Technical schools and college labs teach robot programming with small arms that pupils build themselves. They need a desktop robot arm kit, driven by hobby servos, with five arm axes and a gripper. In a lesson it picks up small objects such as dice, corks and pill bottles, carries them and sets them down. Each move lasts a few seconds. The kit is sold from a catalogue, 5,000 a year.

The arm comes without a controller. The school fits its own board, 1.6 mm thick, with four M3 holes on a 70 mm square and three-pin servo headers at 2.54 mm pitch. Pupils build the arm with screwdrivers, small spanners and side cutters, without glue or solder. It is used indoors on ordinary tables, where it must stand unfastened at rest in any pose. For fast moves the school may screw it to a bench.

The maker assembles and packs kits, and has printers, a laser and a small machine shop. Outside suppliers cover turned, sheet-metal, cast and moulded work, wood, finishing, electronics and standard hardware.

| Need | Target or limit |
|---|---|
| Load in the gripper, at any reach | 75 g |
| Reach, shoulder axis to fingertip | at least 220 mm |
| Swing of each arm axis | at least 160° |
| Gripper opening at the tips | at least 35 mm |
| Height, stretched upright | at most 400 mm |
| Standing area on the table | within a 170 mm circle |
| Mass without controller | at most 700 g |
| Supply | 6 V DC |
| Unfastened, at rest, full load at full reach | does not tip |

# The design

## What 75 g asks of each joint

The worst pose is the whole arm stretched level. I set 78 mm from shoulder to elbow, 48 mm to the wrist, 55.7 mm to the face that carries the gripper, and 71.5 mm to the fingertip: 253 mm in all. The load sits in the middle of the gripping tongue, 247 mm from the shoulder. Link masses are estimates.

| Joint | Working | Needed | Lasting / stall |
|---|---|---|---|
| Base | turns about the vertical, lifts nothing | inertia only | 0.45 / 0.90 N m |
| Shoulder | 0.74 N × 0.247 m + 130 g at 0.128 m | 0.35 N m | 0.45 / 0.90 N m |
| Elbow | 0.74 N × 0.169 m + 100 g at 0.075 m | 0.20 N m | 0.15 / 0.30 N m |
| Wrist pitch | 0.74 N × 0.121 m + 61 g at 0.06 m | 0.12 N m | 0.15 / 0.30 N m |
| Wrist roll | 0.74 N × 0.011 m | 0.01 N m | 0.15 / 0.30 N m |
| Jaw | 1.2 N grip at friction 0.3 × 0.042 m | 0.05 N m | 0.15 / 0.30 N m |

I take half of stall as the torque a servo can give for long. Two standard 50 g servos drive base and shoulder, and four 12 g servos drive the rest. All have metal gears.

## Choices that the elbow decides

| Question | Taken | Alternative | Why it loses |
|---|---|---|---|
| Drive | link straight on the servo's shaft | 2:1 gears | a 180° servo would swing the link only 90° |
| Elbow servo | 12 g | 50 g standard | its longer ears push the forearm from 48 to over 60 mm between axes and add 38 g; the short moves don't need it |
| Links | moulded plastic | folded aluminium of equal wall | about 40 g of plastic beyond the elbow becomes 100 g, and the elbow needs 0.24 of its 0.30 N m |
| Base | cast aluminium | moulded ABS | holds the stretched arm with no margin |

The elbow servo is the tightest choice. It lifts 75 g at two thirds of stall, but on a level forearm it holds only about 45 g for good.

## Standing free on a table

Arm and load together weigh 205 g, with their centre 172 mm from the base's axis. About the edge of a 150 mm base they tip with 2.0 N × 0.097 m = 0.19 N m. The other 410 g hold with 4.0 N × 0.075 m = 0.30 N m. The casting is about 220 g of that. In ABS it would be about 85 g, which leaves 0.20 N m and no margin.

Braking is another matter. The shoulder servo can put 0.9 N m into the base, more than its weight holds. Four holes between the ribs therefore take bench screws.

## Links that pass each other

The shoulder servo lies in a lidded box on the turret, and the upper arm straddles it. The box's furthest corner sweeps 45 mm about the shoulder axis, so the arm's lower web lies 48 mm out. The forearm's tail sweeps about 17.2 mm about the elbow, and the upper web stays 21.5 mm away. The two webs and the gap between them take 8.5 mm, which makes up the 78 mm.

The forearm holds two servos end to end. Their ears end 2.1 mm apart, which sets its 48 mm.

The jaw straddles the gripper holder and swings 65°. It closes until the notch in its tip lies on the fixed tongue, and opens to 44 mm.

## Carrying torque through plastic faces

Horn screws sit in holes with 0.2 mm of play on a 15 mm circle. Alone they would let a link slip 0.1 / 7.5 rad, or 0.8° each way: over 3 mm at the fingertip. Each horn and disc therefore has a wedge 0.8 mm high that fits a groove or pocket in its link. The wedge centres the link and takes the torque; the screws only hold it on. Stock horns lack the wedge, so I make them.

Shoulder, elbow, wrist pitch and jaw each have a pivot opposite the servo. A 7.9 mm acetal stub turns in an 8.2 mm bore. Its screw, washer and locknut clamp only the stub, so tightening them can't jam the joint.

Base and roll run on the servos' own bearings. At the base these take the full 0.35 N m of tipping. That keeps the kit simple, but whether they stand it, and with how much play, is still open.

## Materials and processes at 5,000 a year

Each kit holds 21 mouldings, or 105,000 a year, which justifies moulds.

| Pieces | Material | Process | What it asks of the shape |
|---|---|---|---|
| Base | aluminium A380 | die-cast, tapped, painted | 2° on the drum, hollow underside, cored pads |
| Round plate | aluminium 5052-H32, 2 mm | laser-cut, anodised | flat, all holes in one cut |
| Housing, lid, spacers, forearm, wrist, gripper, jaw | ABS | injection-moulded | walls of about 2 mm, draft, slides for side holes |
| Upper arm | PA6-GF30 | injection-moulded | parted down the middle of its legs; stiff at 2.2 mm |
| Horns and discs | acetal | injection-moulded | bosses only where screws bite; slides well on ABS |

## Bought parts and the controller's place

Servos, screws, nuts, washers, brass columns, leads, wrap and ties are bought. Four 6 mm columns stand on the base and four 30 mm columns on those, on a 99 mm circle: the board's 70 mm square. The board is clamped between them. The round plate on top carries the base servo, which hangs down to 5.3 mm above the board.

## Leads

Each servo has a flat three-wire lead. The small servos' 250 mm leads can't reach the base from the gripper, so four 300 mm extensions plug on inside a spiral wrap beside the upper arm. A tie holds the wrap to that arm. Below it a slack loop takes the swing of turret and shoulder. A second short wrap, tied to a column, keeps the leads off the plate's rim and the pull off the plugs.

## Building and service

1. Fit columns with the board between them, then the plate with base servo and horn already on it.
2. Screw the empty housing to the horn and fit its pivot while the locknut can be reached.
3. Lay in the shoulder servo and spacers, screw them from outside, close the lid and push on the second horn.
4. Slide the upper arm onto its two wedges, then the finished forearm into the upper arm.
5. Build wrist, gripper and jaw as one group and join it to the forearm.
6. Plug on the extensions, wrap and tie the leads, and run each axis slowly.

Once the link is off its shaft, a shoulder or forearm servo comes out at the top of its box. The wrist's back cover comes off when its two barbs are pressed in.

## Check against the brief

| Target | Verdict |
|---|---|
| 75 g at any reach | met for lifting: elbow 0.20 of 0.30 N m; missed for long holding, 0.20 against 0.15 N m; heating to be tested |
| Reach 220 mm | met, 253 mm |
| Swing 160° | joints give 180°; to be tested with the leads on |
| Opening 35 mm | met, 44 mm |
| Height 400 mm | met, 360 mm with the board in and the jaw half open |
| 170 mm circle | met, 150 mm |
| 700 g | 540 to 580 g by estimate; to be weighed |
| 6 V | met, servos take 4.8 to 6 V; 6.4 A if all six servos stall |
| No tipping at rest | met by calculation, 0.30 against 0.19 N m |
| Board on 70 mm square | met; the six plugs suit its three-pin 2.54 mm headers; the 4 mm studs keep 2.4 mm of thread below it, and only low components fit under the servo |
| Hand tools | met: cross-head screwdrivers, 5 and 5.5 mm spanners, side cutters; the shoulder's sunk locknut takes a slim socket spanner through the servo's window |

Weak spots:
- The elbow can't hold the full load level for long. That takes a servo of 0.40 N m stall, which isn't chosen yet.
- A free-standing arm can tip or skid when braked from full speed. A speed limit for use without bench screws must be worked out.
- The base servo's bearings carry the whole arm. Unless its supplier confirms 0.35 N m of tipping, the turret needs a bearing of its own.
- No joint has a brake, so without power only gear friction holds it. The instructions must have pupils lower the arm before switching off.

design.py (build123d, millimetres) builds the pieces and their assembly, and ends with product, the parts list, where each made piece names the folder of its shop programs. Its other words: bodies: what moves as one, the first standing still; joins: how the copies of a body hold; joints: a tree, each at 0 in the pose drawn; cables: drawn only; order: each copy with the way it comes from, and how far; show: about six seconds of the product at work; in_place: wound, tied or threaded where it sits; carries: the load of its use; yearly: how many are made in a year; spec: the ratings, loads, sizes and flows of such a product; drives: what moves each axis; tools: tool points with their payload. Part 1 of 2:

FILE: design.py
import math

from build123d import *


# Mouldings
WALL = 2
DRAFT = 0.5
EDGE_R, ROOT_R, LEAD_IN, SEAM_DEPTH = 0.6, 0.5, 0.3, 0.15

# Base
BASE_D, RIM_D, RIM_Z, DECK_Z = 150, 115, 31.5, 30
BASE_WALL, BASE_DRAFT = 2.5, 2
RIBS, RIB_FOOT, RIB_DRAFT = 32, 3.4, 1.5
RIB_TOP_Z, RIB_STEP_Z, RIB_STEP_R, RIB_STEP_W, RIB_ARC_R, RIB_LAND = 27.5, 15.7, 66.5, 4.5, 24, 2.5
PAD_H, PAD_R, BENCH_HOLE = 7, 67, 6.5
POST_D, POST_Z, POST_HOLE = 6.4, 15, 3.2
EJECTOR_D, EJECTOR_R, EJECTOR_ANGLE = 6, 51, 30
COLUMN_BOSS_D, COLUMN_BOSS_H = 6.5, 8

# Columns and plate
COLUMN_R, COLUMN_AF, SHORT_COLUMN, LONG_COLUMN = 49.5, 5, 6, 30
SHORT_STUD, SHORT_THREAD, LONG_STUD, LONG_THREAD = 6, 4.5, 4, 7  # the long column's stud ends 0.5 above the short one's floor
PLATE_D, PLATE_T, PLATE_HOLE, CABLE_HOLE, CABLE_HOLE_R = 115, 2, 3.6, 10, 20.3
PLATE_Z = DECK_Z + SHORT_COLUMN + LONG_COLUMN
M3, M3_CLEAR, NUT_AF, NUT_H, LOCKNUT_H, WASHER_D, WASHER_T = 3, 3.2, 5.5, 2.4, 4, 9, 0.8

# Standard servo, 40 x 20 class with a 25-tooth spline; z = 0 under its ears, its long end at -x
BIG_L, BIG_W, BIG_AX, BIG_UP, BIG_DOWN = 40.4, 20, 10.1, 9.5, 26.7
BIG_EARS, BIG_EAR_W, BIG_EAR_T, BIG_PITCH, BIG_PITCH_Y, BIG_HOLE, BIG_SLOT = 54.5, 18.5, 2.5, 49.5, 10, 4.2, 2.6
BIG_COLLAR_Z, BIG_SPLINE, BIG_TEETH, BIG_SPLINE_Z, BIG_HORN_Z = 13.2, 5.9, 25, 17, 19.5
BIG_MID = BIG_AX - BIG_L / 2
BIG_HOLES = [(BIG_MID + i * BIG_PITCH / 2, j * BIG_PITCH_Y / 2) for i in (-1, 1) for j in (-1, 1)]

# Small servo, 12 g class with a 21-tooth spline; placed like the standard one
SMALL_L, SMALL_W, SMALL_AX, SMALL_UP, SMALL_DOWN = 24.5, 13.4, 6.6, 3.8, 14.8
SMALL_EARS, SMALL_EAR_W, SMALL_EAR_T, SMALL_PITCH, SMALL_HOLE = 34.6, 11.5, 2.2, 30, 2.05
SMALL_COLLAR_Z, SMALL_SPLINE, SMALL_TEETH, SMALL_SPLINE_Z, SMALL_HORN_Z = 9, 4.8, 21, 13.1, 14.7
SMALL_MID = SMALL_AX - SMALL_L / 2
SMALL_HOLES = [SMALL_MID - SMALL_PITCH / 2, SMALL_MID + SMALL_PITCH / 2]
SMALL_STAND = SMALL_HORN_Z - SMALL_EAR_T  # from the top of the ears to the face of the drive disc
SERVO_PLAY, TOOTH_H, LEAD_UP, OUTPUT_THREAD = 0.3, 0.3, 3, 6
LEAD_ROOM = 1.5  # more length in a closed window, which passes a servo with its lead

# Eyes, horns and discs
EYE_HOLE, EYE_PCD = 8, 15
DRIVE_SCREW, PIVOT_SCREW, SCREW_PLAY = 2, 2.3, 0.2
DISC_D, DISC_T, HORN_D, HORN_T, HORN_WEB, HUB_GAP = 21, 2.2, 20, 2.5, 1.6, 0.2
KEY_H, KEY_TAPER, KEY_PLAY = 0.8, 5, 0.05  # the wedge on each disc's face that centres and drives its link
SMALL_PILOT, LARGE_PILOT = 1.6, 1.8
DISC_BOSS_D, DISC_BOSS_DEPTH, DISC_RIB = 4.6, 4.2, 2.6

# Pivots: M3 x 8, large washer and locknut, tightened to 0.2 N m over the nut's own drag
WALL_GAP, PIVOT_GAP, PIVOT_PLAY = 5.5, 4.2, 0.2  # from the disc's face to the holder's wall and to its bearing; play at each end
BEARING_D, BEARING_L, STUB_HOLE, NUT_POCKET_D = 12.6, 1.7, 8.2, 9.6
PIVOT_HUB_D, STUB_D, PIVOT_WELL_D, PIVOT_BOLT, BOLT_PROUD = 10, 7.9, 5.9, 8, 1
PIVOT_HUB, STUB_END = PIVOT_GAP - PIVOT_PLAY, PIVOT_GAP + BEARING_L + PIVOT_PLAY
PIVOT_GRIP, PIVOT_BOSS_DEPTH = PIVOT_BOLT - BOLT_PROUD - LOCKNUT_H - WASHER_T, PIVOT_HUB - PIVOT_PLAY

# Upper arm
UPPER_L, LINK_W, LEG_T = 78, 20, 2.2
LOW_FORK, TOP_FORK = 30.3, 24.2  # from the middle to the inside of a leg
STEP_Z, STEP_R, STEP_ROOT_R, WEB_Z, GUSSET_W, GUSSET_H, GUSSET_T = 50, 4, 1.8, 54.5, 8, 9, 1.3
SLOT_X, SLOT_W, LOW_SLOT, TOP_SLOT = 5.4, 4.4, (9.5, 41), (59, 74.5)

# Shoulder housing
HOUSING_L, HOUSING_W, HOUSING_H, HOUSING_R, HOUSING_X, HOUSING_Y = 71, 40.6, 25.2, 3.5, -7.2, 1
HOUSING_AXIS = 15
SERVO_SEAT = HOUSING_AXIS - BIG_W / 2
HOUSING_Z = PLATE_Z + PLATE_T + BIG_HORN_Z
SHOULDER_EAR_Y = BIG_HORN_Z - LOW_FORK
WALL_HOLE, RIB_SLOT_L, RIB_SLOT_W, PANEL_L, PANEL_Z = 3.6, 4.2, 1.8, 57.6, 3.6
SEAT_RIBS = [(BIG_L / 2 + 0.05, 22), (25.8, 27.7)]  # their flanks, from the servo's middle
RAIL_Y = (-10.5, 13.5)  # the rails under the servo stand clear of the horn screws' flanges
PIVOT_BOSS_D, LEAD_NOTCH_X, LEAD_NOTCH_W, LEAD_NOTCH_H = 14, 19, 6, 7
LID_T, LID_PITCH, LID_BOSS_D, LID_PILOT, LID_SINK, LID_SINK_D, LABEL = 2.2, 56, 6.6, 2.4, 1.6, 6.6, (47, 17, 0.4)
LID_HOLE, LID_CORE_D, LID_CORE_H = 3.4, 3.8, 11.5
SPACER_W, SPACER_DEPTH, SPACER_BOSS_D, SPACER_PILOT, SPACER_PLAY = 8.8, 8, 7, 2.8, 0.2

# Forearm
FORE_L, FORE_END, FORE_R = 48, 15, 2.5
FORE_TOP = SMALL_W / 2
FORE_DRIVE_Y, FORE_PIVOT_Y = TOP_FORK - SMALL_STAND, WALL_GAP + WALL - TOP_FORK + 0.1  # insides of the two long walls
EAR_SCREW_HOLE, FORE_CABLE_HOLE = 2.8, 9  # the second passes a servo plug
COVER_HOLE, COVER_SINK, COVER_SINK_D, COVER_BOSS_D = 2.7, 1.8, 4.8, 5
COVER_SCREWS = [(-FORE_L / 2, 3), (-9.5, -11.5), (9.5 - FORE_L, -11.5)]

# Wrist
WRIST_L, WRIST_BOX_X, WRIST_R, SEAM_W = 41, 20.5, 2, 0.5
WRIST_HOLE, WRIST_HOLE_X, WRIST_HOLE_Z, SNAP_W, SNAP_BARB = 4.4, 12.5, 5.2, 6.5, 0.4
SPRING_T, SPRING_L, SPRING_GAP = 2.4, 3.5, 1.2
EAR_PAD_D = 5.2
COVER_SLOT, COVER_NOTCH, COVER_NOTCH_Y = (16, 4), (9, 6), -12

# Gripper
GRIP_W, GRIP_H, GRIP_L, GRIP_R = 26, 26, 40, 2.5
FINGER_L, TONGUE_L, TONGUE_W, TONGUE_GROOVES, TONGUE_PITCH, TONGUE_DEPTH = 59, 71.5, 10, 3, 3.8, 0.5
JAW_X, JAW_Z = 28, GRIP_H / 2 - SMALL_W / 2
JAW_DRIVE_Y, JAW_PIVOT_Y = GRIP_W / 2 - WALL + SMALL_STAND, -GRIP_W / 2 - WALL_GAP  # insides of the cheeks
CHEEK_R, JAW_T, JAW_W, JAW_RISE, JAW_DROP = 12.5, 2.1, 26, 30, 60
JAW_HEEL, JAW_SHOULDER, JAW_SLOPE_L, JAW_FLAT_L, JAW_TIP_L, JAW_BEND_R = 2, 14, 19.5, 28, 13.5, 5
JAW_NOTCH_W, JAW_NOTCH_L = 11, 3.5
JAW_PULL = JAW_RISE - 3  # the slant at which it leaves its mould

# Leads
WIRE_D, WRAP_D, WRAP_T, WRAP_PITCH, WRAP_BAND = 1.2, 12, 0.7, 14, 11.5
WRAP_TOP, WRAP_KNEE, WRAP_END = (1.5, 37.3, 68), (-5, 40.9, 8), (-15, 43.5, -7)  # on the upper arm's far leg
GUARD_ANGLE, GUARD_Z, GUARD_KNEE_Z, GUARD_R, GUARD_BEND, GUARD_HEADING = 45, 40, 45, 20, 85, 63  # the wrap at the plate's rim
TIE_W, TIE_T, TIE_HEAD, TIE_PLAY, ARM_TIE_ALONG, COLUMN_TIE_Z = 2.5, 1, (5, 3.6, 4.7), 0.1, 30.5, 43
PLUG_L, PLUG_W, PLUG_T, PLUG_PITCH, COUPLING_L = 14, 7.9, 2.6, 2.54, 25

YAW, SHOULDER, ELBOW, WRIST, ROLL = -2, 17, -1.5, -34.5, 23.5

UP, DOWN = (Align.CENTER, Align.CENTER, Align.MIN), (Align.CENTER, Align.CENTER, Align.MAX)


def lean(depth, angle=DRAFT):
    """How far a drafted face leans over that depth."""
    return depth * math.tan(math.radians(angle))


def side(y):
    """The plane square to Y at y; a sketch on it reads (x, z), and its normal is -Y."""
    return Plane.XZ.offset(-y)


def tub(length, width, radius, depth, plane=Plane.XY, blend=0):
    """A drafted block of that size on the plane, which widens as it rises from it; blend rounds its floor's edges."""
    grow = lean(depth)
    with BuildPart(mode=Mode.PRIVATE) as block:
        with BuildSketch(plane.offset(depth)):
            RectangleRounded(length + 2 * grow, width + 2 * grow, radius + grow)
        extrude(amount=-depth, taper=DRAFT)
        if blend:
            fillet(block.faces().sort_by(Axis(plane.origin, plane.z_dir))[0].edges(), blend)
    return block.part


def roots(part, z):
    """The edges where bosses stand on the flat face at that height."""
    floors = part.faces().filter_by(Plane.XY).filter_by_position(Axis.Z, z - 0.01, z + 0.01)
    return [edge for floor in floors for wire in floor.inner_wires() for edge in wire.edges()]


def eye(screw, start=0):
    """The holes of a link's eye: one for the centre screw, four for horn screws of that size."""
    with BuildSketch(mode=Mode.PRIVATE) as holes:
        Circle(EYE_HOLE / 2)
        with PolarLocations(EYE_PCD / 2, 4, start):
            Circle((screw + SCREW_PLAY) / 2)
    return holes.sketch


def key(play=0, angle=0, reach=LINK_W):
    """A disc's key, or the groove for it: round about the axis like the eye, and widening outward at that angle."""
    r, flank = (EYE_HOLE - play) / 2, math.radians(KEY_TAPER)
    root = (-r * math.sin(flank), r * math.cos(flank))
    mouth = (reach, root[1] + lean(reach - root[0], KEY_TAPER))
    with BuildSketch(mode=Mode.PRIVATE) as wedge:
        with BuildLine():
            Polyline((root[0], -root[1]), (mouth[0], -mouth[1]), mouth, root)
            ThreePointArc(root, (-r, 0), (root[0], -root[1]))
        make_face()
    return wedge.sketch.rotate(Axis.Z, angle)


def groove(at, outward, toward):
    """The open groove for a key, in the link's face at that place; its floor has draft toward its mouth."""
    outline = key()
    with BuildPart(mode=Mode.PRIVATE) as slot:
        with BuildSketch(Plane.XY.offset(-1)):
            add(outline)
        extrude(amount=WALL + 1)
        split(bisect_by=Plane((-EYE_HOLE / 2, 0, KEY_H), z_dir=(-lean(1), 0, 1)), keep=Keep.BOTTOM)
    return Plane(at, x_dir=toward, z_dir=outward) * slot.part


def key_pocket(angle):
    """The closed pocket for a key, in a wall that goes onto its disc along the axis."""
    return key(0, angle, DISC_D / 2)


def bearing(x, z, face_y):
    """The boss, the pocket for washer and locknut, and the bore of a pivot in a holder's near wall."""
    boss, pocket, bore = [side(y) * Pos(x, z) * Circle(d / 2) for y, d in ((face_y, BEARING_D), (face_y + BEARING_L, NUT_POCKET_D), (face_y, STUB_HOLE))]
    mouth = side(face_y) * Pos(x, z) * Cone(STUB_HOLE / 2 - 0.1, STUB_HOLE / 2 + LEAD_IN, LEAD_IN + 0.1, align=DOWN, mode=Mode.PRIVATE)
    return (extrude(boss, amount=-BEARING_L, taper=-2, mode=Mode.PRIVATE),
            [extrude(pocket, amount=-WALL, taper=-2, mode=Mode.PRIVATE), extrude(bore, amount=-WALL, mode=Mode.PRIVATE), mouth])


def spline(d, teeth):
    """The section of a servo's spline."""
    with BuildSketch(mode=Mode.PRIVATE) as section:
        Polygon(*[Vector(d / 2 - TOOTH_H * (k % 2), 0).rotate(Axis.Z, 180 * k / teeth) for k in range(2 * teeth)], align=None)
    return section.sketch


# ---------------------------------------------------------------- base

def base_rib():
    wall_r, tip_r = RIM_D / 2 - 1, BASE_D / 2
    with BuildPart(mode=Mode.PRIVATE) as rib:
        with BuildSketch(Plane.XZ):
            with BuildLine():
                Polyline((wall_r, RIB_TOP_Z), (wall_r, 0), (tip_r, 0), (tip_r - lean(RIB_LAND, BASE_DRAFT), RIB_LAND),
                         (RIB_STEP_R + RIB_STEP_W, RIB_STEP_Z), (RIB_STEP_R, RIB_STEP_Z))
                RadiusArc((wall_r, RIB_TOP_Z), (RIB_STEP_R, RIB_STEP_Z), RIB_ARC_R)
            make_face()
        extrude(amount=RIB_FOOT, both=True)
        with BuildSketch():
            Rectangle(2 * BASE_D, RIB_FOOT)
        extrude(amount=RIM_Z, taper=RIB_DRAFT, mode=Mode.INTERSECT)
        crest = [e for e in rib.edges() if abs(e.center().Y) > 0.5 and e.center().Z > RIB_LAND and e.center().X > wall_r + 1]
        fillet(crest, EDGE_R)
    return rib.part


def base_pad():
    inner, outer, spread = RIM_D / 2 - 1, BASE_D / 2 - 0.15, math.tan(math.pi / RIBS)
    with BuildPart(mode=Mode.PRIVATE) as pad:
        with BuildSketch():
            Polygon((inner, -inner * spread), (outer, -outer * spread), (outer, outer * spread), (inner, inner * spread), align=None)
        extrude(amount=PAD_H)
        with BuildSketch(Plane.XZ):
            Polygon((inner, 0), (outer, 0), (outer - lean(RIB_LAND, 1), RIB_LAND), (outer - 1.4, PAD_H), (inner, PAD_H), align=None)
        extrude(amount=BASE_D / 8, both=True, mode=Mode.INTERSECT)
        with BuildSketch():  # cored from below
            with Locations((PAD_R - 0.5, 0)):
                RectangleRounded(11.5, 8, 2)
        extrude(amount=PAD_H - BASE_WALL, taper=5, mode=Mode.SUBTRACT)
        fillet(pad.faces().filter_by(Plane.XY).sort_by(Axis.Z)[1].edges(), ROOT_R)
    return pad.part


def base_casting():
    foot_r, rib, pad = RIM_D / 2 + lean(RIM_Z, BASE_DRAFT), base_rib(), base_pad()
    under = DECK_Z - BASE_WALL
    with BuildPart() as base:
        Cone(foot_r, RIM_D / 2, RIM_Z, align=UP)
        with PolarLocations(0, RIBS, 180 / RIBS):
            add(rib)
        drum = base.faces().filter_by(GeomType.CONE).sort_by(SortBy.AREA)[-1]
        fillet([e for e in drum.edges() if 0.1 < e.bounding_box().max.Z < RIB_TOP_Z + 0.1], ROOT_R)
        with PolarLocations(0, 8):
            add(pad)
        with BuildSketch(Plane.XZ) as rooms:  # the dished deck
            Polygon((0, DECK_Z), (RIM_D / 2 - WALL - 0.3, DECK_Z), (RIM_D / 2 - WALL, RIM_Z), (0, RIM_Z), align=None)
            Polygon((0, 0), (foot_r - BASE_WALL, 0), (RIM_D / 2 - BASE_WALL, under), (0, under), align=None)
            fillet(rooms.vertices().filter_by_position(Axis.Y, under - 0.1, DECK_Z + 0.1).filter_by_position(Axis.X, 1, BASE_D), ROOT_R)
        revolve(axis=Axis.Z, mode=Mode.SUBTRACT)
        fillet(base.edges().group_by(Axis.Z)[-1], EDGE_R)
        with BuildSketch(Plane.XY.offset(PAD_H)):
            with PolarLocations(PAD_R, 4):
                Circle(POST_D / 2)
        extrude(amount=POST_Z - PAD_H, taper=BASE_DRAFT)
        fillet(roots(base.part, PAD_H), ROOT_R)
        with BuildSketch(Plane.XY.offset(POST_Z)):
            with PolarLocations(PAD_R, 4):
                Circle(POST_HOLE / 2 + lean(POST_Z - PAD_H, BASE_DRAFT))
        extrude(amount=-POST_Z, taper=BASE_DRAFT, mode=Mode.SUBTRACT)
        with Locations((0, 0, POST_Z)):  # the posts' countersunk mouths
            with PolarLocations(PAD_R, 4):
                Cone(POST_HOLE / 2, POST_HOLE / 2 + 0.8, 0.8, align=DOWN, mode=Mode.SUBTRACT)
        with BuildSketch(Plane.XY.offset(DECK_Z)):  # round marks in the deck
            with PolarLocations(EJECTOR_R, 4, EJECTOR_ANGLE):
                Circle(EJECTOR_D / 2)
        extrude(amount=-2 * SEAM_DEPTH, taper=10, mode=Mode.SUBTRACT)
        with BuildSketch(Plane.XY.offset(PAD_H)):  # for the bench screws, which it needs for moves at the servos' full speed
            with PolarLocations(PAD_R - 0.5, 4, 45):
                Circle(BENCH_HOLE / 2)
        extrude(amount=-PAD_H, taper=5, mode=Mode.SUBTRACT)
        with BuildSketch(Plane.XY.offset(under)):  # bosses for the columns
            with PolarLocations(COLUMN_R, 4):
                Circle(COLUMN_BOSS_D / 2)
        extrude(amount=BASE_WALL - COLUMN_BOSS_H, taper=4)
        fillet(roots(base.part, under), ROOT_R)
    return base.part


def make_base():
    casting = base_casting()
    with BuildPart() as base:
        add(casting)
        with Locations((0, 0, DECK_Z)):  # M3 for the columns
            with PolarLocations(COLUMN_R, 4):
                Hole(M3 / 2, COLUMN_BOSS_H)
    return base.part


PLATE_WINDOW = (BIG_W + 0.8, BIG_L + LEAD_ROOM, 1)  # width, length and corner of the window that passes the base servo with its lead
PLATE_HOLES = ([(y, -x, PLATE_HOLE) for x, y in BIG_HOLES] + [(x, 0, CABLE_HOLE) for x in (-CABLE_HOLE_R, CABLE_HOLE_R)]
               + [(x * COLUMN_R, y * COLUMN_R, PLATE_HOLE) for x, y in ((1, 0), (0, 1), (-1, 0), (0, -1))])


def make_round_plate():
    with BuildPart() as plate:
        with BuildSketch():
            Circle(PLATE_D / 2)
            with Locations((0, -BIG_MID)):
                RectangleRounded(*PLATE_WINDOW, mode=Mode.SUBTRACT)
            for x, y, d in PLATE_HOLES:
                with Locations((x, y)):
                    Circle(d / 2, mode=Mode.SUBTRACT)
        extrude(amount=PLATE_T)
    return plate.part


# ---------------------------------------------------------------- horns and discs

def screw_bosses(hub_d):
    """Four bosses, tied to the hub, that take the whole length of the horn screws."""
    with BuildSketch(mode=Mode.PRIVATE) as bosses:
        with PolarLocations(EYE_PCD / 2, 4):
            Circle(DISC_BOSS_D / 2)
            Rectangle((EYE_PCD - hub_d) / 2 + 0.6, DISC_RIB, align=(Align.MAX, Align.CENTER))
    return bosses.sketch


def disc_key(d):
    """The key on the face of a disc of that diameter, with a lead-in all round."""
    outline = key(KEY_PLAY)
    with BuildPart(mode=Mode.PRIVATE) as wedge:
        with BuildSketch():
            add(outline)
            Circle(d / 2 - LEAD_IN - 0.1, mode=Mode.INTERSECT)
        extrude(amount=KEY_H)
        chamfer(wedge.edges().group_by(Axis.Z)[-1], 0.15)
    return wedge.part


def horn(d, thickness, hub_d, height, spline_d, teeth, screw_hole, sink_d, sink):
    """A round horn that hangs below z = 0, with a splined socket and four pilot holes; it is made, for no stock horn has the key."""
    socket, bosses, wedge = spline(spline_d, teeth), screw_bosses(hub_d), disc_key(d)
    with BuildPart() as disc:
        Cylinder(d / 2, thickness, align=DOWN)
        with BuildSketch(Plane.XY.offset(-thickness)):
            Circle(hub_d / 2)
        extrude(amount=thickness - height, taper=2)
        fillet(roots(disc.part, -thickness), ROOT_R)
        with BuildSketch(Plane.XY.offset(-thickness)):
            add(bosses)
        extrude(amount=thickness - DISC_BOSS_DEPTH, taper=3)
        chamfer(disc.edges().filter_by(GeomType.CIRCLE).group_by(Axis.Z)[-1], LEAD_IN)
        add(wedge)
        with BuildSketch(Plane.XY.offset(-height)):  # a push fit, size on size
            add(socket)
        extrude(amount=height - sink - HORN_WEB, mode=Mode.SUBTRACT)
        with Locations((0, 0, -height)):  # lead-in
            Cone(spline_d / 2 + 0.1, spline_d / 2 - 0.4, 0.4, align=UP, mode=Mode.SUBTRACT)
        with Locations((0, 0, KEY_H)):
            CounterBoreHole(screw_hole / 2, sink_d / 2, sink + KEY_H, height)
        with BuildSketch(Plane.XY.offset(KEY_H)):
            with PolarLocations(EYE_PCD / 2, 4):
                Circle(SMALL_PILOT / 2 + 0.03)
        extrude(amount=-height - KEY_H, taper=DRAFT, mode=Mode.SUBTRACT)
    return disc.part


HORN_SINK = BIG_HORN_Z - BIG_SPLINE_Z - HORN_WEB
DISC_SINK = SMALL_HORN_Z - SMALL_SPLINE_Z - HORN_WEB


def make_large_horn():
    """Fits the 25-tooth spline of a standard servo, 3.8 long, and its M3 screw."""
    return horn(HORN_D, HORN_T, 9.6, BIG_HORN_Z - BIG_COLLAR_Z - HUB_GAP, BIG_SPLINE, BIG_TEETH, M3_CLEAR, 6, HORN_SINK)


def make_drive_disc():
    """Fits the 21-tooth spline of a small servo, and its M2 screw."""
    return horn(DISC_D, DISC_T, 8.2, SMALL_HORN_Z - SMALL_COLLAR_Z - HUB_GAP, SMALL_SPLINE, SMALL_TEETH, 2.2, 5.4, DISC_SINK)


def make_pivot_disc():
    """Its stub runs in the holder's bearing; screw and locknut clamp the stub's flat floor, and leave the bearing free."""
    floor, bosses, wedge = STUB_END - PIVOT_GRIP, screw_bosses(PIVOT_HUB_D - 0.8), disc_key(DISC_D)
    with BuildPart() as disc:
        with BuildSketch(Plane.XZ):
            Polygon((0, 0), (DISC_D / 2 - LEAD_IN, 0), (DISC_D / 2, -LEAD_IN), (DISC_D / 2, -DISC_T), (PIVOT_HUB_D / 2 + 0.1, -DISC_T),
                    (PIVOT_HUB_D / 2, -PIVOT_HUB), (STUB_D / 2, -PIVOT_HUB), (STUB_D / 2, PIVOT_PLAY - STUB_END), (STUB_D / 2 - PIVOT_PLAY, -STUB_END),
                    (0, -STUB_END), align=None)
        revolve(axis=Axis.Z)
        add(wedge)
        with BuildSketch(Plane.XY.offset(-DISC_T)):
            add(bosses)
        extrude(amount=DISC_T - PIVOT_BOSS_DEPTH, taper=3)
        with BuildSketch(Plane.XY.offset(-floor)):  # the well for the screw's head
            Circle(PIVOT_WELL_D / 2)
        extrude(amount=floor + KEY_H, taper=-1, mode=Mode.SUBTRACT)
        Hole(M3_CLEAR / 2)
        with BuildSketch(Plane.XY.offset(KEY_H)):
            with PolarLocations(EYE_PCD / 2, 4):
                Circle(LARGE_PILOT / 2 + 0.03)
        extrude(amount=-PIVOT_GAP - KEY_H, taper=DRAFT, mode=Mode.SUBTRACT)
    return disc.part


# ---------------------------------------------------------------- shoulder

LID_SCREWS = [(HOUSING_X + k * LID_PITCH / 2, HOUSING_Y) for k in (-1, 1)]
HOUSING_FRONT, HOUSING_BACK = HOUSING_Y - HOUSING_W / 2, HOUSING_Y + HOUSING_W / 2
SHOULDER_PIVOT_Y = LOW_FORK - PIVOT_GAP
PANEL_Y, SEAT_Y = HOUSING_FRONT + SEAM_DEPTH, SHOULDER_EAR_Y - BIG_EAR_T
EAR_X = [BIG_MID + k * BIG_PITCH / 2 for k in (-1, 1)]
HORN_ANGLE = 45


def housing_side_holes():
    """Four holes for the screws of the servo's ears, and a slot between each two; read on side()."""
    with BuildSketch(mode=Mode.PRIVATE) as holes:
        with Locations(*[(x, HOUSING_AXIS + z) for x, z in BIG_HOLES]):
            Circle(WALL_HOLE / 2)
        with Locations((BIG_MID, HOUSING_AXIS)):
            Rectangle(BIG_L + 2 * RIB_SLOT_L, RIB_SLOT_W)
    return holes.sketch


def housing_panel():
    """The field round the servo's window, which is sunk square to the screws; read on side()."""
    with BuildSketch(mode=Mode.PRIVATE) as panel:
        with Locations((BIG_MID, PANEL_Z)):
            Rectangle(PANEL_L, HOUSING_H - PANEL_Z, align=(Align.CENTER, Align.MIN))
    return panel.sketch


def housing_openings():
    """The servo's window in the front wall and the lead's notch in the back wall, both open to the lid."""
    return [tub(BIG_L + SERVO_PLAY, 5 * WALL, 0.2, HOUSING_H - SERVO_SEAT, Plane((BIG_MID, HOUSING_FRONT + 3, SERVO_SEAT))),
            tub(LEAD_NOTCH_W, 3 * WALL, 0.2, LEAD_NOTCH_H, Plane((LEAD_NOTCH_X, HOUSING_BACK - 1, HOUSING_H - LEAD_NOTCH_H)))]


def make_shoulder_housing():
    middle = Plane((HOUSING_X, HOUSING_Y, 0))
    outside = tub(HOUSING_L, HOUSING_W, HOUSING_R, HOUSING_H, middle, 1)
    inside = tub(HOUSING_L - 2 * WALL, HOUSING_W - 2 * WALL, 0.8, HOUSING_H - WALL, middle.offset(WALL), ROOT_R)
    holes, panel, openings, pocket = housing_side_holes(), housing_panel(), housing_openings(), key_pocket(HORN_ANGLE)
    boss_top, stop_y = HOUSING_H - LID_SINK, SHOULDER_EAR_Y + SPACER_DEPTH + SPACER_PLAY
    with BuildPart() as housing:
        add(outside)
        add(inside, mode=Mode.SUBTRACT)
        with BuildSketch(Plane.XY.offset(WALL)):  # lid bosses
            with Locations(*LID_SCREWS):
                Circle(LID_BOSS_D / 2)
        extrude(amount=boss_top - WALL, taper=DRAFT)
        with BuildSketch(Plane.XY.offset(WALL)):  # ribs that tie them, and back the spacers while their screws start
            with Locations((HOUSING_X, stop_y + 0.75)):
                Rectangle(HOUSING_L - WALL, 1.6)
            with Locations((BIG_MID, stop_y + 0.75)):
                Rectangle(BIG_L + 1, 1.6, mode=Mode.SUBTRACT)
        extrude(amount=boss_top - WALL, taper=DRAFT)
        with BuildSketch(Plane.XY.offset(WALL)):  # rails under the servo
            with Locations(*[(BIG_MID, y) for y in RAIL_Y]):
                Rectangle(BIG_L - 2, 1.3)
        extrude(amount=SERVO_SEAT - WALL, taper=DRAFT)
        fillet(roots(housing.part, WALL), ROOT_R)
        with BuildSketch(side(SEAT_Y)):  # the seats: two ribs that each of the servo's ears is drawn onto
            for inner, outer in SEAT_RIBS:
                corners = [(inner, 1), (outer, 1), (outer - lean(HOUSING_H), HOUSING_H - ROOT_R), (inner + lean(HOUSING_H), HOUSING_H - ROOT_R)]
                for way in (-1, 1):
                    Polygon(*[(BIG_MID + way * x, z) for x, z in corners[::way]], align=None)
        extrude(amount=SEAT_Y - HOUSING_FRONT - WALL / 2)
        with BuildSketch(Plane.XY.offset(boss_top)):
            with Locations(*LID_SCREWS):
                Circle(LID_PILOT / 2 + 0.05)
        extrude(amount=-10, taper=DRAFT, mode=Mode.SUBTRACT)
        with BuildSketch():  # the bosses are cored from below
            with Locations(*LID_SCREWS):
                Circle(LID_CORE_D / 2)
        extrude(amount=LID_CORE_H, taper=1, mode=Mode.SUBTRACT)
        with BuildSketch(side(SHOULDER_PIVOT_Y)):  # the pivot's bearing, hollow for the locknut
            with Locations((0, HOUSING_AXIS)):
                Circle(PIVOT_BOSS_D / 2)
        extrude(amount=SHOULDER_PIVOT_Y - HOUSING_BACK + 1, taper=-2)
        with BuildSketch(side(HOUSING_BACK - 2 * WALL)):
            with Locations((0, HOUSING_AXIS)):
                Circle(NUT_POCKET_D / 2 + 0.3)
        extrude(amount=HOUSING_BACK - 2 * WALL - SHOULDER_PIVOT_Y + BEARING_L, taper=2, mode=Mode.SUBTRACT)
        with BuildSketch(side(SHOULDER_PIVOT_Y)):
            with Locations((0, HOUSING_AXIS)):
                Circle(STUB_HOLE / 2)
        extrude(amount=WALL, mode=Mode.SUBTRACT)
        chamfer(housing.faces().sort_by(Axis.Y)[-1].inner_wires().edges(), LEAD_IN)
        add(openings, mode=Mode.SUBTRACT)
        with BuildSketch(side(SEAT_Y)):
            add(holes)
        extrude(amount=4 * WALL, mode=Mode.SUBTRACT)
        with BuildSketch(side(PANEL_Y)):
            add(panel)
        extrude(amount=WALL, mode=Mode.SUBTRACT)
        with BuildSketch():  # the eye and the key's pocket for the base's horn
            add(eye(DRIVE_SCREW, HORN_ANGLE))
        extrude(amount=WALL, mode=Mode.SUBTRACT)
        extrude(pocket, amount=KEY_H, mode=Mode.SUBTRACT)
    return housing.part


def make_housing_lid():
    """In the housing's frame, with its underside on z = 0."""
    grow = lean(HOUSING_H)
    with BuildPart() as lid:
        with BuildSketch():
            with Locations((HOUSING_X, HOUSING_Y)):
                RectangleRounded(HOUSING_L + 2 * grow, HOUSING_W + 2 * grow, HOUSING_R + grow)
        extrude(amount=LID_T, taper=1)
        fillet(lid.edges().group_by(Axis.Z)[-1], 0.8)
        chamfer(lid.edges().group_by(Axis.Z)[0], 0.25)
        with BuildSketch():
            with Locations(*LID_SCREWS):
                Circle(LID_SINK_D / 2 + 1.2)
        extrude(amount=-LID_SINK, taper=5)
        with BuildSketch(Plane.XY.offset(LID_T)):  # the field for the maker's name
            with Locations((HOUSING_X, HOUSING_Y)):
                Rectangle(*LABEL[:2])
        extrude(amount=-LABEL[2], taper=10, mode=Mode.SUBTRACT)
        with Locations(*[(x, y, LID_T) for x, y in LID_SCREWS]):
            CounterBoreHole(LID_HOLE / 2, LID_SINK_D / 2, LID_SINK + 0.4)
    return lid.part


def make_servo_spacer():
    """The nut of one ear of the shoulder servo: it stands on the housing's floor, and two screws through the wall clamp the ear between it and its seat."""
    foot, top = HOUSING_AXIS - WALL, BIG_PITCH_Y / 2 + SPACER_W / 2
    with BuildPart() as spacer:
        with BuildSketch():
            with Locations((0, (top - foot) / 2)):
                RectangleRounded(SPACER_W, top + foot, 1)
        extrude(amount=-WALL, taper=1)
        with BuildSketch(Plane.XY.offset(-WALL)):
            with GridLocations(1, BIG_PITCH_Y, 1, 2):
                Circle(SPACER_BOSS_D / 2)
        extrude(amount=WALL - SPACER_DEPTH, taper=1)
        fillet(roots(spacer.part, -WALL), ROOT_R)
        with BuildSketch():
            with GridLocations(1, BIG_PITCH_Y, 1, 2):
                Circle(SPACER_PILOT / 2 + 0.03)
        extrude(amount=-SPACER_DEPTH, taper=DRAFT, mode=Mode.SUBTRACT)
        with GridLocations(1, BIG_PITCH_Y, 1, 2):  # lead-in
            Cone(SPACER_PILOT / 2 - 0.1, SPACER_PILOT / 2 + 0.4, 0.5, align=DOWN, mode=Mode.SUBTRACT)
    return spacer.part


def upper_arm_holes(way):
    """Eyes and slots of the near (-1) or far (1) leg; read on side(). The near leg is driven at the shoulder, and the far one at the elbow."""
    shoulder, elbow = [eye(screw) for screw in (PIVOT_SCREW, DRIVE_SCREW)[::way]]
    with BuildSketch(mode=Mode.PRIVATE) as holes:
        add(shoulder)
        with Locations((0, UPPER_L)):
            add(elbow)
        for low, high in (LOW_SLOT, TOP_SLOT):
            with Locations((-SLOT_X, (low + high) / 2), (SLOT_X, (low + high) / 2)):
                SlotOverall(high - low, SLOT_W, rotation=90)
    return holes.sketch


def upper_arm_grooves():
    """The grooves for the four discs' keys, open to the back."""
    return [groove((0, way * half, z), (0, way, 0), (1, 0, 0)) for half, z in ((LOW_FORK, 0), (TOP_FORK, UPPER_L)) for way in (-1, 1)]


def make_upper_arm():
    """The shoulder axis is Y; the elbow lies up Z."""
    low, top, far, under = LOW_FORK + LEG_T, TOP_FORK + LEG_T, UPPER_L + LINK_W, STEP_Z - WALL
    holes, grooves = {way: upper_arm_holes(way) for way in (-1, 1)}, upper_arm_grooves()
    rooms = [tub(2 * half, z1 - z0, r, LINK_W / 2, Plane.YZ.shift_origin((0, 0, (z0 + z1) / 2)))
             for half, z0, z1, r in ((LOW_FORK, -LINK_W, under, STEP_R - WALL), (TOP_FORK, STEP_Z, WEB_Z, EDGE_R), (TOP_FORK, WEB_Z + WALL, far, EDGE_R))]
    with BuildPart() as arm:
        with BuildSketch(Plane.YZ) as front:
            Polygon((-low, -LINK_W), (low, -LINK_W), (low, STEP_Z), (top, STEP_Z), (top, far), (-top, far), (-top, STEP_Z), (-low, STEP_Z), align=None)
            step = front.vertices().filter_by_position(Axis.Y, STEP_Z - 1, STEP_Z + 1)
            outer, inner = [v for v in step if abs(v.X) > top + 1], [v for v in step if abs(v.X) < top + 1]
            fillet(outer, STEP_R)
            fillet(inner, STEP_ROOT_R)
        extrude(amount=LINK_W, both=True)
        with BuildSketch(Plane.XZ):
            with Locations((0, UPPER_L / 2)):
                SlotCenterToCenter(UPPER_L, LINK_W, rotation=90)
        extrude(amount=2 * low, both=True, mode=Mode.INTERSECT)
        fillet([e for e in arm.edges() if e.bounding_box().size.Z > 0.1], EDGE_R)
        add(rooms + [room.mirror(Plane.YZ) for room in rooms], mode=Mode.SUBTRACT)
        with BuildSketch(Plane.YZ):
            for half, z, way in ((LOW_FORK, under, -1), (TOP_FORK, WEB_Z + WALL, 1)):
                corners = [(half + 0.5, z), (half + 0.5, z + way * GUSSET_H), (half, z + way * GUSSET_H), (half - GUSSET_W, z), (half - GUSSET_W, z - way * 0.5), (half, z - way * 0.5)]
                Polygon(*corners[::way], align=None)
            mirror(about=Plane.YZ)
            with Locations((0, (STEP_Z + WEB_Z) / 2)):  # the wall that makes an I-beam of the two webs
                Rectangle(2 * TOP_FORK + 1, WEB_Z - STEP_Z + 1)
        extrude(amount=GUSSET_T / 2, both=True)
        for way in holes:
            with BuildSketch(Plane.XZ):
                add(holes[way])
            extrude(amount=-way * 2 * low, mode=Mode.SUBTRACT)
        add(grooves, mode=Mode.SUBTRACT)
    return arm.part


# ---------------------------------------------------------------- forearm

FORE_Y, FORE_W = (FORE_DRIVE_Y + FORE_PIVOT_Y) / 2, FORE_DRIVE_Y - FORE_PIVOT_Y + 2 * WALL
FORE_CABLE_Y = FORE_Y - 1
FORE_SERVO_X = [SMALL_MID, -FORE_L - SMALL_MID]
FORE_EAR_X = [x + k * SMALL_PITCH / 2 for x in FORE_SERVO_X for k in (-1, 1)]


def forearm_windows():
    return [tub(SMALL_L + SERVO_PLAY, 3 * WALL, 0.2, SMALL_W, Plane((x, FORE_DRIVE_Y + 1, -FORE_TOP))) for x in FORE_SERVO_X]


def make_forearm_holder():
    """The elbow axis is Y; the wrist lies along -X."""
    length, floor = FORE_L + 2 * FORE_END, Plane((-FORE_L / 2, FORE_Y, -FORE_TOP))
    outside = tub(length, FORE_W, FORE_R, SMALL_W + WALL, floor.offset(-WALL), 0.8)
    inside = tub(length - 2 * WALL, FORE_W - 2 * WALL, 0.8, SMALL_W, floor, ROOT_R)
    windows, boss_top = forearm_windows(), FORE_TOP - COVER_SINK
    bearings = [bearing(x, 0, PIVOT_GAP - TOP_FORK) for x in (0, -FORE_L)]
    with BuildPart() as holder:
        add(outside)
        add([inside, *windows], mode=Mode.SUBTRACT)
        with BuildSketch(Plane.XY.offset(-FORE_TOP)):  # bosses for the cover
            with Locations(*COVER_SCREWS):
                Circle(COVER_BOSS_D / 2 + 0.2)
        extrude(amount=FORE_TOP + boss_top, taper=DRAFT)
        fillet(roots(holder.part, -FORE_TOP), ROOT_R)
        with BuildSketch(Plane.XY.offset(boss_top)):
            with Locations(*COVER_SCREWS):
                Circle(LARGE_PILOT / 2 + 0.03)
        extrude(amount=-10.5, taper=DRAFT, mode=Mode.SUBTRACT)
        with BuildSketch(side(FORE_DRIVE_Y - 0.5)):
            with Locations(*[(x, 0) for x in FORE_EAR_X]):
                Circle(EAR_SCREW_HOLE / 2)
        extrude(amount=-2 * WALL, mode=Mode.SUBTRACT)
        for boss, hollows in bearings:
            add(boss)
            add(hollows, mode=Mode.SUBTRACT)
        with BuildSketch(Plane.YZ.offset(FORE_END - WALL - 0.2)):
            with Locations((FORE_CABLE_Y, 0)):
                Circle(FORE_CABLE_HOLE / 2)
        extrude(amount=2 * WALL, mode=Mode.SUBTRACT)
    return holder.part


def make_forearm_cover():
    """In the holder's frame, with its underside on z = 0."""
    grow = lean(SMALL_W + WALL)
    with BuildPart() as cover:
        with BuildSketch():
            with Locations((-FORE_L / 2, FORE_Y)):
                RectangleRounded(FORE_L + 2 * (FORE_END + grow), FORE_W + 2 * grow, FORE_R + grow)
        extrude(amount=WALL, taper=1)
        fillet(cover.edges().group_by(Axis.Z)[-1], 0.8)
        chamfer(cover.edges().group_by(Axis.Z)[0], 0.25)
        with BuildSketch():
            with Locations(*COVER_SCREWS):
                Circle(COVER_SINK_D / 2 + 1)
        extrude(amount=-COVER_SINK, taper=5)
        with Locations(*[(x, y, WALL) for x, y in COVER_SCREWS]):
            CounterBoreHole(COVER_HOLE / 2, COVER_SINK_D / 2, WALL)
    return cover.part


# ---------------------------------------------------------------- wrist

WRIST_OUT = TOP_FORK + LEG_T
ALONG_WRIST = Plane.YZ.offset(WALL - WRIST_L)  # the inside of the front wall
WRIST_IN = TOP_FORK - lean(WRIST_L - WALL - DISC_D / 2) - 0.02  # half the room's width there


def wrist_holes(way):
    """Eye, lightening holes and snap window of the near (-1) or the far, driven (1) ear; read on side()."""
    with BuildSketch(mode=Mode.PRIVATE) as holes:
        add(eye(DRIVE_SCREW if way > 0 else PIVOT_SCREW))
        with Locations((-WRIST_HOLE_X, WRIST_HOLE_Z), (-WRIST_HOLE_X, -WRIST_HOLE_Z)):
            Circle(WRIST_HOLE / 2)
        with Locations((1.1 - WRIST_BOX_X, 0)):
            Rectangle(WALL + 0.2, SNAP_W)
    return holes.sketch


def wrist_rooms():
    """The servo's room, and the gap between the ears."""
    deep = WRIST_L - WRIST_BOX_X - WALL
    return [tub(2 * WRIST_IN, LINK_W - 2 * WALL - 2 * lean(WRIST_L), 0.8, deep, ALONG_WRIST, ROOT_R),
            tub(2 * (WRIST_IN + lean(deep)), 2 * LINK_W, 0.5, WRIST_BOX_X + LINK_W, ALONG_WRIST.offset(deep))]


def wrist_grooves():
    """The grooves for the two discs' keys, open to the ears' tips."""
    return [groove((0, way * TOP_FORK, 0), (0, way, 0), (1, 0, 0)) for way in (-1, 1)]


def make_wrist_holder():
    """The pitch axis is Y; the roll axis is -X."""
    holes, rooms, grooves = {way: wrist_holes(way) for way in (-1, 1)}, wrist_rooms(), wrist_grooves()
    root = LINK_W / 2 - lean(WRIST_BOX_X)
    with BuildPart() as ears:
        with BuildSketch(Plane.XZ):
            with BuildLine():
                Polyline((0, LINK_W / 2), (-WRIST_BOX_X, root), (-WRIST_BOX_X, -root), (0, -LINK_W / 2))
                ThreePointArc((0, -LINK_W / 2), (LINK_W / 2, 0), (0, LINK_W / 2))
            make_face()
        extrude(amount=WRIST_OUT, both=True)
        fillet([e for e in ears.edges() if abs(e.center().Y) > 1 and e.center().X > 1 - WRIST_BOX_X], EDGE_R)
    with BuildPart() as holder:
        for x in (WRIST_BOX_X, WRIST_L):
            with BuildSketch(Plane.YZ.offset(-x)):
                RectangleRounded(2 * WRIST_OUT, LINK_W - 2 * lean(x), WRIST_R)
        loft(ruled=True)
        fillet(holder.faces().sort_by(Axis.X)[0].edges(), WRIST_R - 0.2)
        add(ears.part)
        with BuildSketch(side(SEAM_DEPTH - WRIST_OUT)):  # the seam across the near side
            with Locations((SEAM_W / 2 - WRIST_BOX_X, 0)):
                Rectangle(SEAM_W, LINK_W)
        extrude(amount=WALL, mode=Mode.SUBTRACT)
        add(rooms, mode=Mode.SUBTRACT)
        chamfer([e for e in holder.edges() if e.center().X > LINK_W / 4 and abs(abs(e.center().Y) - TOP_FORK) < 0.3], LEAD_IN)
        with BuildSketch(ALONG_WRIST):  # pads for the servo's screws
            with Locations(*[(-y, 0) for y in SMALL_HOLES]):
                Circle(EAR_PAD_D / 2)
            with Locations((-SMALL_HOLES[0], 0)):
                Rectangle(EAR_PAD_D - 1, EAR_PAD_D / 2, align=(Align.MIN, Align.CENTER))
        extrude(amount=WALL)
        with BuildSketch(Plane.YZ.offset(-WRIST_L)):
            with Locations((-SMALL_MID, 0)):
                Rectangle(SMALL_L + LEAD_ROOM, SMALL_W + SERVO_PLAY)
            with Locations(*[(-y, 0) for y in SMALL_HOLES]):
                Circle(SMALL_PILOT / 2)
        extrude(amount=2 * WALL, mode=Mode.SUBTRACT)
        nose = holder.faces().filter_by(Plane.YZ).sort_by(Axis.X)[0]
        chamfer(nose.inner_wires().sort_by(SortBy.LENGTH)[-1].edges(), LEAD_IN)
        for way in holes:
            with BuildSketch(side(way * (WRIST_IN - 0.5))):
                add(holes[way])
            extrude(amount=-way * 2 * WALL, mode=Mode.SUBTRACT)
        add(grooves, mode=Mode.SUBTRACT)
    return holder.part


WRIST_COVER_HALF = WRIST_IN + lean(WRIST_L - WRIST_BOX_X - WALL) - 0.1


def make_wrist_cover():
    """Closes the back of the wrist holder with a straight push of about 12 N: each barb stands on an angled spring arm, which gives 0.4 at 1.3% of strain."""
    half, top = WRIST_COVER_HALF, LINK_W / 2 - lean(WRIST_BOX_X)
    with BuildPart() as cover:
        with BuildSketch():
            RectangleRounded(2 * half, 2 * top, 0.5)
        extrude(amount=WALL, taper=1)
        with BuildSketch():  # ways out for the roll servo's lead
            SlotOverall(*COVER_SLOT)
            with Locations((COVER_NOTCH_Y, -LINK_W / 2)):
                RectangleRounded(COVER_NOTCH[0], 2 * COVER_NOTCH[1], 1.5)
        extrude(amount=WALL, mode=Mode.SUBTRACT)
        with BuildSketch() as slots:  # they free the spring arms
            x, y, tip, gap = half - SPRING_T, top - SPRING_T, 0.15 - SNAP_W / 2, SPRING_GAP
            Polygon((x - SPRING_L, y), (x - SPRING_L, y - gap), (x - gap, y - gap), (x - gap, tip - gap), (half + 1, tip - gap), (half + 1, tip), (x, tip), (x, y), align=None)
            fillet(slots.vertices().group_by(Axis.Y)[-1], ROOT_R)
            mirror(about=Plane.YZ)
        extrude(amount=WALL, mode=Mode.SUBTRACT)
        with BuildSketch(Plane.XZ):
            Polygon((half - 1, 0), (half, 0), (half + 0.1 + SNAP_BARB, WALL - 0.7), (half + 0.1 + SNAP_BARB, WALL), (half - 1, WALL), align=None)
            mirror(about=Plane.YZ)
        extrude(amount=SNAP_W / 2 - 0.15, both=True)
    return cover.part


# ---------------------------------------------------------------- gripper

JAW_EAR_X = [-JAW_X - x for x in SMALL_HOLES]


def gripper_room():
    """The room between the gripper holder's walls, open to the top and the front."""
    return tub(2 * TONGUE_L, GRIP_W - 2 * WALL - 2 * lean(GRIP_H - WALL - SMALL_W), 0.8, GRIP_H - WALL, Plane((-WALL - TONGUE_L, 0, WALL - GRIP_H / 2)), ROOT_R)


def make_gripper_holder():
    """The roll axis is X, the back face lies on x = 0, and the fixed finger points along -X."""
    floor, room, pocket = WALL - GRIP_H / 2, gripper_room(), key_pocket(-90)
    boss, hollows = bearing(-JAW_X, JAW_Z, JAW_PIVOT_Y + PIVOT_GAP)
    window = tub(SMALL_L + SERVO_PLAY, 3 * WALL, 0.2, SMALL_W, Plane((-JAW_X - SMALL_MID, GRIP_W / 2, GRIP_H / 2 - SMALL_W)))
    with BuildPart() as holder:
        with BuildSketch(Plane.XY.offset(-GRIP_H / 2)) as plan:
            half = [(0, GRIP_W / 2), (-FINGER_L, GRIP_W / 2), (-FINGER_L, TONGUE_W / 2), (-TONGUE_L, TONGUE_W / 2)]
            Polygon(*half, *[(x, -y) for x, y in half[::-1]], align=None)
            fillet(plan.vertices(), GRIP_R)
        extrude(amount=GRIP_H)
        with BuildSketch(Plane.XZ) as front:  # the walls end here, and the floor runs on
            with Locations((-GRIP_L, floor)):
                Rectangle(TONGUE_L, 2 * GRIP_H, align=(Align.MAX, Align.MIN))
            fillet(front.vertices().group_by(Axis.Y)[0].sort_by(Axis.X)[-1], 1.5)
        extrude(amount=GRIP_W, both=True, mode=Mode.SUBTRACT)
        fillet(holder.edges().group_by(Axis.Z)[-1].sort_by(Axis.X)[0], 1.5)
        rim = holder.faces().sort_by(Axis.Z)[-1].edges().filter_by_position(Axis.X, 2 - GRIP_L, 1)
        fillet(rim + holder.edges().group_by(Axis.Z)[0], 0.4)
        add([room, window], mode=Mode.SUBTRACT)
        with BuildSketch(Plane.XZ):  # saw-tooth grooves across the tongue
            with Locations(*[(-FINGER_L + 1 - k * TONGUE_PITCH, floor) for k in range(TONGUE_GROOVES)]):
                Polygon((0, 0.1), (-TONGUE_PITCH, 0.1), (-TONGUE_PITCH, -TONGUE_DEPTH), align=None)
        extrude(amount=GRIP_W, both=True, mode=Mode.SUBTRACT)
        with BuildSketch(side(0)):
            with Locations(*[(x, JAW_Z) for x in JAW_EAR_X]):
                Circle(EAR_SCREW_HOLE / 2)
        extrude(amount=-GRIP_W, mode=Mode.SUBTRACT)
        add(boss)
        add(hollows, mode=Mode.SUBTRACT)
        with BuildSketch(Plane.YZ):
            add(eye(DRIVE_SCREW))
        extrude(amount=-2 * WALL, mode=Mode.SUBTRACT)
        with BuildSketch(Plane.YZ):  # for the roll disc's key
            add(pocket)
        extrude(amount=-KEY_H, mode=Mode.SUBTRACT)
    return holder.part


def on_slope(along, out):
    """(x, z) of a point that lies so far along the jaw's sloping back and so far out from its axis."""
    p = Vector(-along, out).rotate(Axis.Z, -JAW_RISE)
    return p.X, p.Y


def jaw_line(depth):
    """Heel, two knees and tip of the jaw's plate, that far under its outer face."""
    knee, drop = on_slope(JAW_SLOPE_L, CHEEK_R), math.radians(JAW_DROP)
    bend = (knee[0] - JAW_FLAT_L, knee[1])
    return [on_slope(JAW_HEEL, CHEEK_R - depth), (knee[0] - lean(depth, JAW_RISE / 2), knee[1] - depth), (bend[0] + lean(depth, JAW_DROP / 2), bend[1] - depth),
            (bend[0] - JAW_TIP_L * math.cos(drop) + depth * math.sin(drop), bend[1] - JAW_TIP_L * math.sin(drop) - depth * math.cos(drop))]


def jaw_gap():
    """The room between the cheeks, which opens away from the plate."""
    seat, top = lean(2 * CHEEK_R - DISC_D / 2) + 0.02, (0, (JAW_DRIVE_Y + JAW_PIVOT_Y) / 2, 2 * CHEEK_R)
    return tub(2 * TONGUE_L, JAW_DRIVE_Y - JAW_PIVOT_Y - 2 * seat, 1, 4 * CHEEK_R, Plane(top, x_dir=(1, 0, 0), z_dir=(0, 0, -1))).rotate(Axis.Y, JAW_PULL)


def jaw_grooves():
    """The grooves for the two discs' keys, open away from the plate."""
    return [groove((0, y, 0), (0, way, 0), (0, 0, -1)).rotate(Axis.Y, JAW_RISE) for y, way in ((JAW_DRIVE_Y, 1), (JAW_PIVOT_Y, -1))]

def make_moving_jaw():
    """Its axis is Y; as drawn, the flat of its plate is level."""
    outer, inner = jaw_line(0), jaw_line(JAW_T)
    y0, y1, gap = JAW_PIVOT_Y - JAW_T, JAW_DRIVE_Y + JAW_T, [jaw_gap(), *jaw_grooves()]
    slope = Plane((0, 0, 0), x_dir=Vector(1, 0, 0).rotate(Axis.Y, JAW_RISE), z_dir=Vector(0, 0, 1).rotate(Axis.Y, JAW_RISE))
    tip = Plane((outer[3][0], 0, outer[3][1]), x_dir=Vector(1, 0, 0).rotate(Axis.Y, -JAW_DROP), z_dir=Vector(0, 0, 1).rotate(Axis.Y, -JAW_DROP))
    with BuildPart() as cheeks:
        with BuildSketch(side(y1)) as outline:
            Circle(CHEEK_R)
            Polygon(on_slope(0, CHEEK_R), on_slope(JAW_SHOULDER, CHEEK_R), on_slope(JAW_SHOULDER, CHEEK_R - JAW_T), on_slope(5, 5), align=None)
            throat = outline.vertices().sort_by_distance((on_slope(10, 8)[0], on_slope(10, 8)[1], 0))[0]
            fillet(throat, 3)
        extrude(amount=y1 - y0)
        add(gap, mode=Mode.SUBTRACT)
    with BuildPart() as jaw:
        with BuildSketch(side(y1)) as section:
            Polygon(*outer, *inner[::-1], align=None)
            for line, radius in ((outer, JAW_BEND_R), (inner, JAW_BEND_R - JAW_T)):
                fillet([section.vertices().sort_by_distance((x, z, 0))[0] for x, z in line[1:3]], radius)
        extrude(amount=y1 - y0)
        with BuildSketch(slope.offset(2 * CHEEK_R)):  # the plate narrows past the cheeks
            with Locations((-JAW_SHOULDER - TONGUE_L / 2, JAW_W / 2 + JAW_W), (-JAW_SHOULDER - TONGUE_L / 2, -JAW_W / 2 - JAW_W)):
                RectangleRounded(TONGUE_L, 2 * JAW_W, 3)
        extrude(amount=-TONGUE_L, mode=Mode.SUBTRACT)
        with BuildSketch(tip.offset(1)):  # the notch that takes the finger's tongue, and the tip's round corners
            Rectangle(2 * JAW_NOTCH_L + 2, 2 * JAW_W)
            with BuildSketch(mode=Mode.PRIVATE) as keep:
                prong = [(JAW_TIP_L, JAW_W / 2), (0, JAW_W / 2), (0, JAW_NOTCH_W / 2), (JAW_NOTCH_L, JAW_NOTCH_W / 2)]
                Polygon(*prong, *[(x, -y) for x, y in prong[::-1]], align=None)
                fillet(keep.vertices().filter_by_position(Axis.X, -1, JAW_NOTCH_L + 1), 1.5)
            add(keep.sketch, mode=Mode.SUBTRACT)
        extrude(amount=-JAW_T - 2, mode=Mode.SUBTRACT)
        add(cheeks.part)
        ends = jaw.faces().filter_by(Plane.XZ).sort_by(Axis.Y)
        fillet(ends[0].edges() + ends[-1].edges(), EDGE_R)
        for y, screw in ((y1, DRIVE_SCREW), (y0, PIVOT_SCREW)):
            with BuildSketch(side(y)):
                add(eye(screw, -JAW_RISE))
            extrude(amount=2 * JAW_T, both=True, mode=Mode.SUBTRACT)
    return jaw.part


# ---------------------------------------------------------------- bought parts

def make_standard_servo_case():
    with BuildPart() as case:
        with BuildSketch(Plane.XY.offset(-BIG_DOWN)):
            with Locations((BIG_MID, 0)):
                RectangleRounded(BIG_L, BIG_W, 1)
        extrude(amount=BIG_DOWN + BIG_UP)
        chamfer(case.edges().group_by(Axis.Z)[-1], 0.5)
        for z in (-2.5, 5 - BIG_DOWN):  # seams of gear cap and bottom lid
            with BuildSketch(Plane.XY.offset(z)):
                with Locations((BIG_MID, 0)):
                    Rectangle(BIG_L + 1, BIG_W + 1)
                    RectangleRounded(BIG_L - 0.4, BIG_W - 0.4, 0.8, mode=Mode.SUBTRACT)
            extrude(amount=0.25, mode=Mode.SUBTRACT)
        with BuildSketch():
            with Locations((BIG_MID, 0)):
                RectangleRounded(BIG_EARS, BIG_EAR_W, 1)
            with Locations(*BIG_HOLES):
                Circle(BIG_HOLE / 2, mode=Mode.SUBTRACT)
            with Locations((BIG_MID, 0)):  # the holes are open to the ears' ends
                with GridLocations(BIG_EARS, BIG_PITCH_Y, 2, 2):
                    Rectangle(BIG_EARS - BIG_PITCH, BIG_SLOT, mode=Mode.SUBTRACT)
        extrude(amount=BIG_EAR_T)
        with BuildSketch(Plane.XY.offset(BIG_UP)):  # gear covers
            with Locations((-18.5, 0)):
                Circle(8.5)
        extrude(amount=1.6)
        with BuildSketch(Plane.XY.offset(BIG_UP)):
            with Locations((-17.2, 0)):
                Rectangle(12.5, BIG_W - 1.6)
            with Locations((-9, 0)):
                Rectangle(8, BIG_W - 6)
        extrude(amount=2.2)
        with Locations((0, 0, BIG_UP)):
            Cylinder(9.2, 2.8, align=UP)
            Cylinder(6.2, BIG_COLLAR_Z - BIG_UP, align=UP)
        with Locations((-14.5, 0, BIG_UP + 2.2)):
            Hole(1.5, 0.5)
        with Locations((0, 0, BIG_COLLAR_Z)):
            Hole(BIG_SPLINE / 2 + 0.05, BIG_COLLAR_Z - 4)
        with Locations((BIG_AX, 0, LEAD_UP - BIG_DOWN)):  # the lead's outlet
            Box(3, 3 * WIRE_D + 0.8, WIRE_D + 0.8, mode=Mode.SUBTRACT)
    return case.part


def make_small_servo_case():
    with BuildPart() as case:
        with BuildSketch(Plane.XY.offset(-SMALL_DOWN)):
            with Locations((SMALL_MID, 0)):
                RectangleRounded(SMALL_L, SMALL_W, 0.8)
        extrude(amount=SMALL_DOWN + SMALL_UP)
        for z in (-0.8, 4.5 - SMALL_DOWN):  # seams of gear cap and bottom lid
            with BuildSketch(Plane.XY.offset(z)):
                with Locations((SMALL_MID, 0)):
                    Rectangle(SMALL_L + 1, SMALL_W + 1)
                    RectangleRounded(SMALL_L - 0.4, SMALL_W - 0.4, 0.6, mode=Mode.SUBTRACT)
            extrude(amount=0.2, mode=Mode.SUBTRACT)
        with BuildSketch():
            with Locations((SMALL_MID, 0)):
                RectangleRounded(SMALL_EARS, SMALL_EAR_W, 1.5)
            with Locations(*[(x, 0) for x in SMALL_HOLES]):
                Circle(SMALL_HOLE / 2, mode=Mode.SUBTRACT)
        extrude(amount=SMALL_EAR_T)
        with Locations((0, 0, SMALL_UP)):
            Cylinder(6.2, SMALL_COLLAR_Z - SMALL_UP - 1.6, align=UP)
            Cylinder(5, SMALL_COLLAR_Z - SMALL_UP, align=UP)
        with Locations((-6.8, 0, SMALL_UP)):  # cover of the second gear
            Cylinder(3, SMALL_COLLAR_Z - SMALL_UP - 2.2, align=UP)
        with Locations((0, 0, SMALL_COLLAR_Z)):
            Hole(SMALL_SPLINE / 2 + 0.05, SMALL_COLLAR_Z - 1)
        with Locations((SMALL_MID, 0, -SMALL_DOWN)):  # the case screws' heads in their wells
            with GridLocations(SMALL_L - 3.6, SMALL_W - 3.6, 2, 2):
                Cylinder(1.2, 0.8, align=UP, mode=Mode.SUBTRACT)
                Cone(0.8, 1, 0.8, align=UP)
                Box(1.2, 0.3, 0.4, align=UP, mode=Mode.SUBTRACT)
                Box(0.3, 1.2, 0.4, align=UP, mode=Mode.SUBTRACT)
        with Locations((SMALL_AX, 0, LEAD_UP - SMALL_DOWN)):  # the lead's outlet
            Box(3, 3 * WIRE_D + 0.6, WIRE_D + 0.6, mode=Mode.SUBTRACT)
    return case.part


def servo_output(d, teeth, foot, collar, top, thread):
    section = spline(d, teeth)
    with BuildPart() as output:
        with Locations((0, 0, foot)):
            Cylinder(d / 2, collar - foot, align=UP)
        with BuildSketch(Plane.XY.offset(collar)):
            add(section)
        extrude(amount=top - collar)
        with Locations((0, 0, top)):
            Hole(thread / 2, OUTPUT_THREAD)
    return output.part


def make_standard_servo_output():
    return servo_output(BIG_SPLINE, BIG_TEETH, 4, BIG_COLLAR_Z, BIG_SPLINE_Z, M3)


def make_small_servo_output():
    return servo_output(SMALL_SPLINE, SMALL_TEETH, 1, SMALL_COLLAR_Z, SMALL_SPLINE_Z, DRIVE_SCREW)


def make_screw(d, length, head_d, head_h, flange_d=0, pointed=True):
    """A cross-recessed pan head screw; it bears on z = 0, and its shank points down."""
    tip_r, tip_l = (0.1 * d, 0.8 * d) if pointed else (0.38 * d, 0.12 * d)
    with BuildPart() as screw:
        with BuildSketch(Plane.XZ) as section:
            Polygon((0, -length), (tip_r, -length), (d / 2, tip_l - length), (d / 2, 0), (head_d / 2, 0), (head_d / 2, head_h), (0, head_h), align=None)
            fillet(section.vertices().group_by(Axis.Y)[-1].sort_by(Axis.X)[-1], 0.5 * head_h)
        revolve(axis=Axis.Z)
        if flange_d:
            Cylinder(flange_d / 2, 0.5, align=UP)
        for plane in (Plane.XZ, Plane.YZ):
            with BuildSketch(plane):
                Polygon((-0.1 * head_d, 0.3 * head_h), (0.1 * head_d, 0.3 * head_h), (0.3 * head_d, head_h), (-0.3 * head_d, head_h), align=None)
            extrude(amount=0.07 * head_d, both=True, mode=Mode.SUBTRACT)
    return screw.part


def hexagon(af, height):
    with BuildPart(mode=Mode.PRIVATE) as bar:
        Cylinder(0.59 * af, height, align=UP)
        chamfer(bar.edges().filter_by(GeomType.CIRCLE), 0.07 * af)
        with BuildSketch():
            RegularPolygon(af / 2, 6, major_radius=False)
        extrude(amount=height, mode=Mode.INTERSECT)
    return bar.part


def make_column(length, stud, thread):
    """A male-female brass standoff, M3."""
    bar = hexagon(COLUMN_AF, length)
    with BuildPart() as column:
        add(bar)
        Cylinder(M3 / 2, stud, align=DOWN)
        chamfer(column.edges().group_by(Axis.Z)[0], 0.3)
        with Locations((0, 0, length)):
            Hole(M3 / 2, thread)
    return column.part


def make_nut(locking=False):
    bar = hexagon(NUT_AF, NUT_H)
    with BuildPart() as nut:
        add(bar)
        if locking:
            with Locations((0, 0, NUT_H)):
                Cylinder(2.6, LOCKNUT_H - NUT_H, align=UP)
            fillet(nut.edges().group_by(Axis.Z)[-1], 0.4)
        Hole(M3 / 2)
    return nut.part


def make_washer():
    with BuildPart() as washer:
        Cylinder(WASHER_D / 2, WASHER_T, align=UP)
        Hole(M3_CLEAR / 2)
    return washer.part


def wrap_path(start, knee, end):
    """Straight to the knee, then round an arc."""
    return Wire([Edge.make_line(start, knee), Edge.make_tangent_arc(knee, (Vector(knee) - Vector(start)).normalized(), end)])
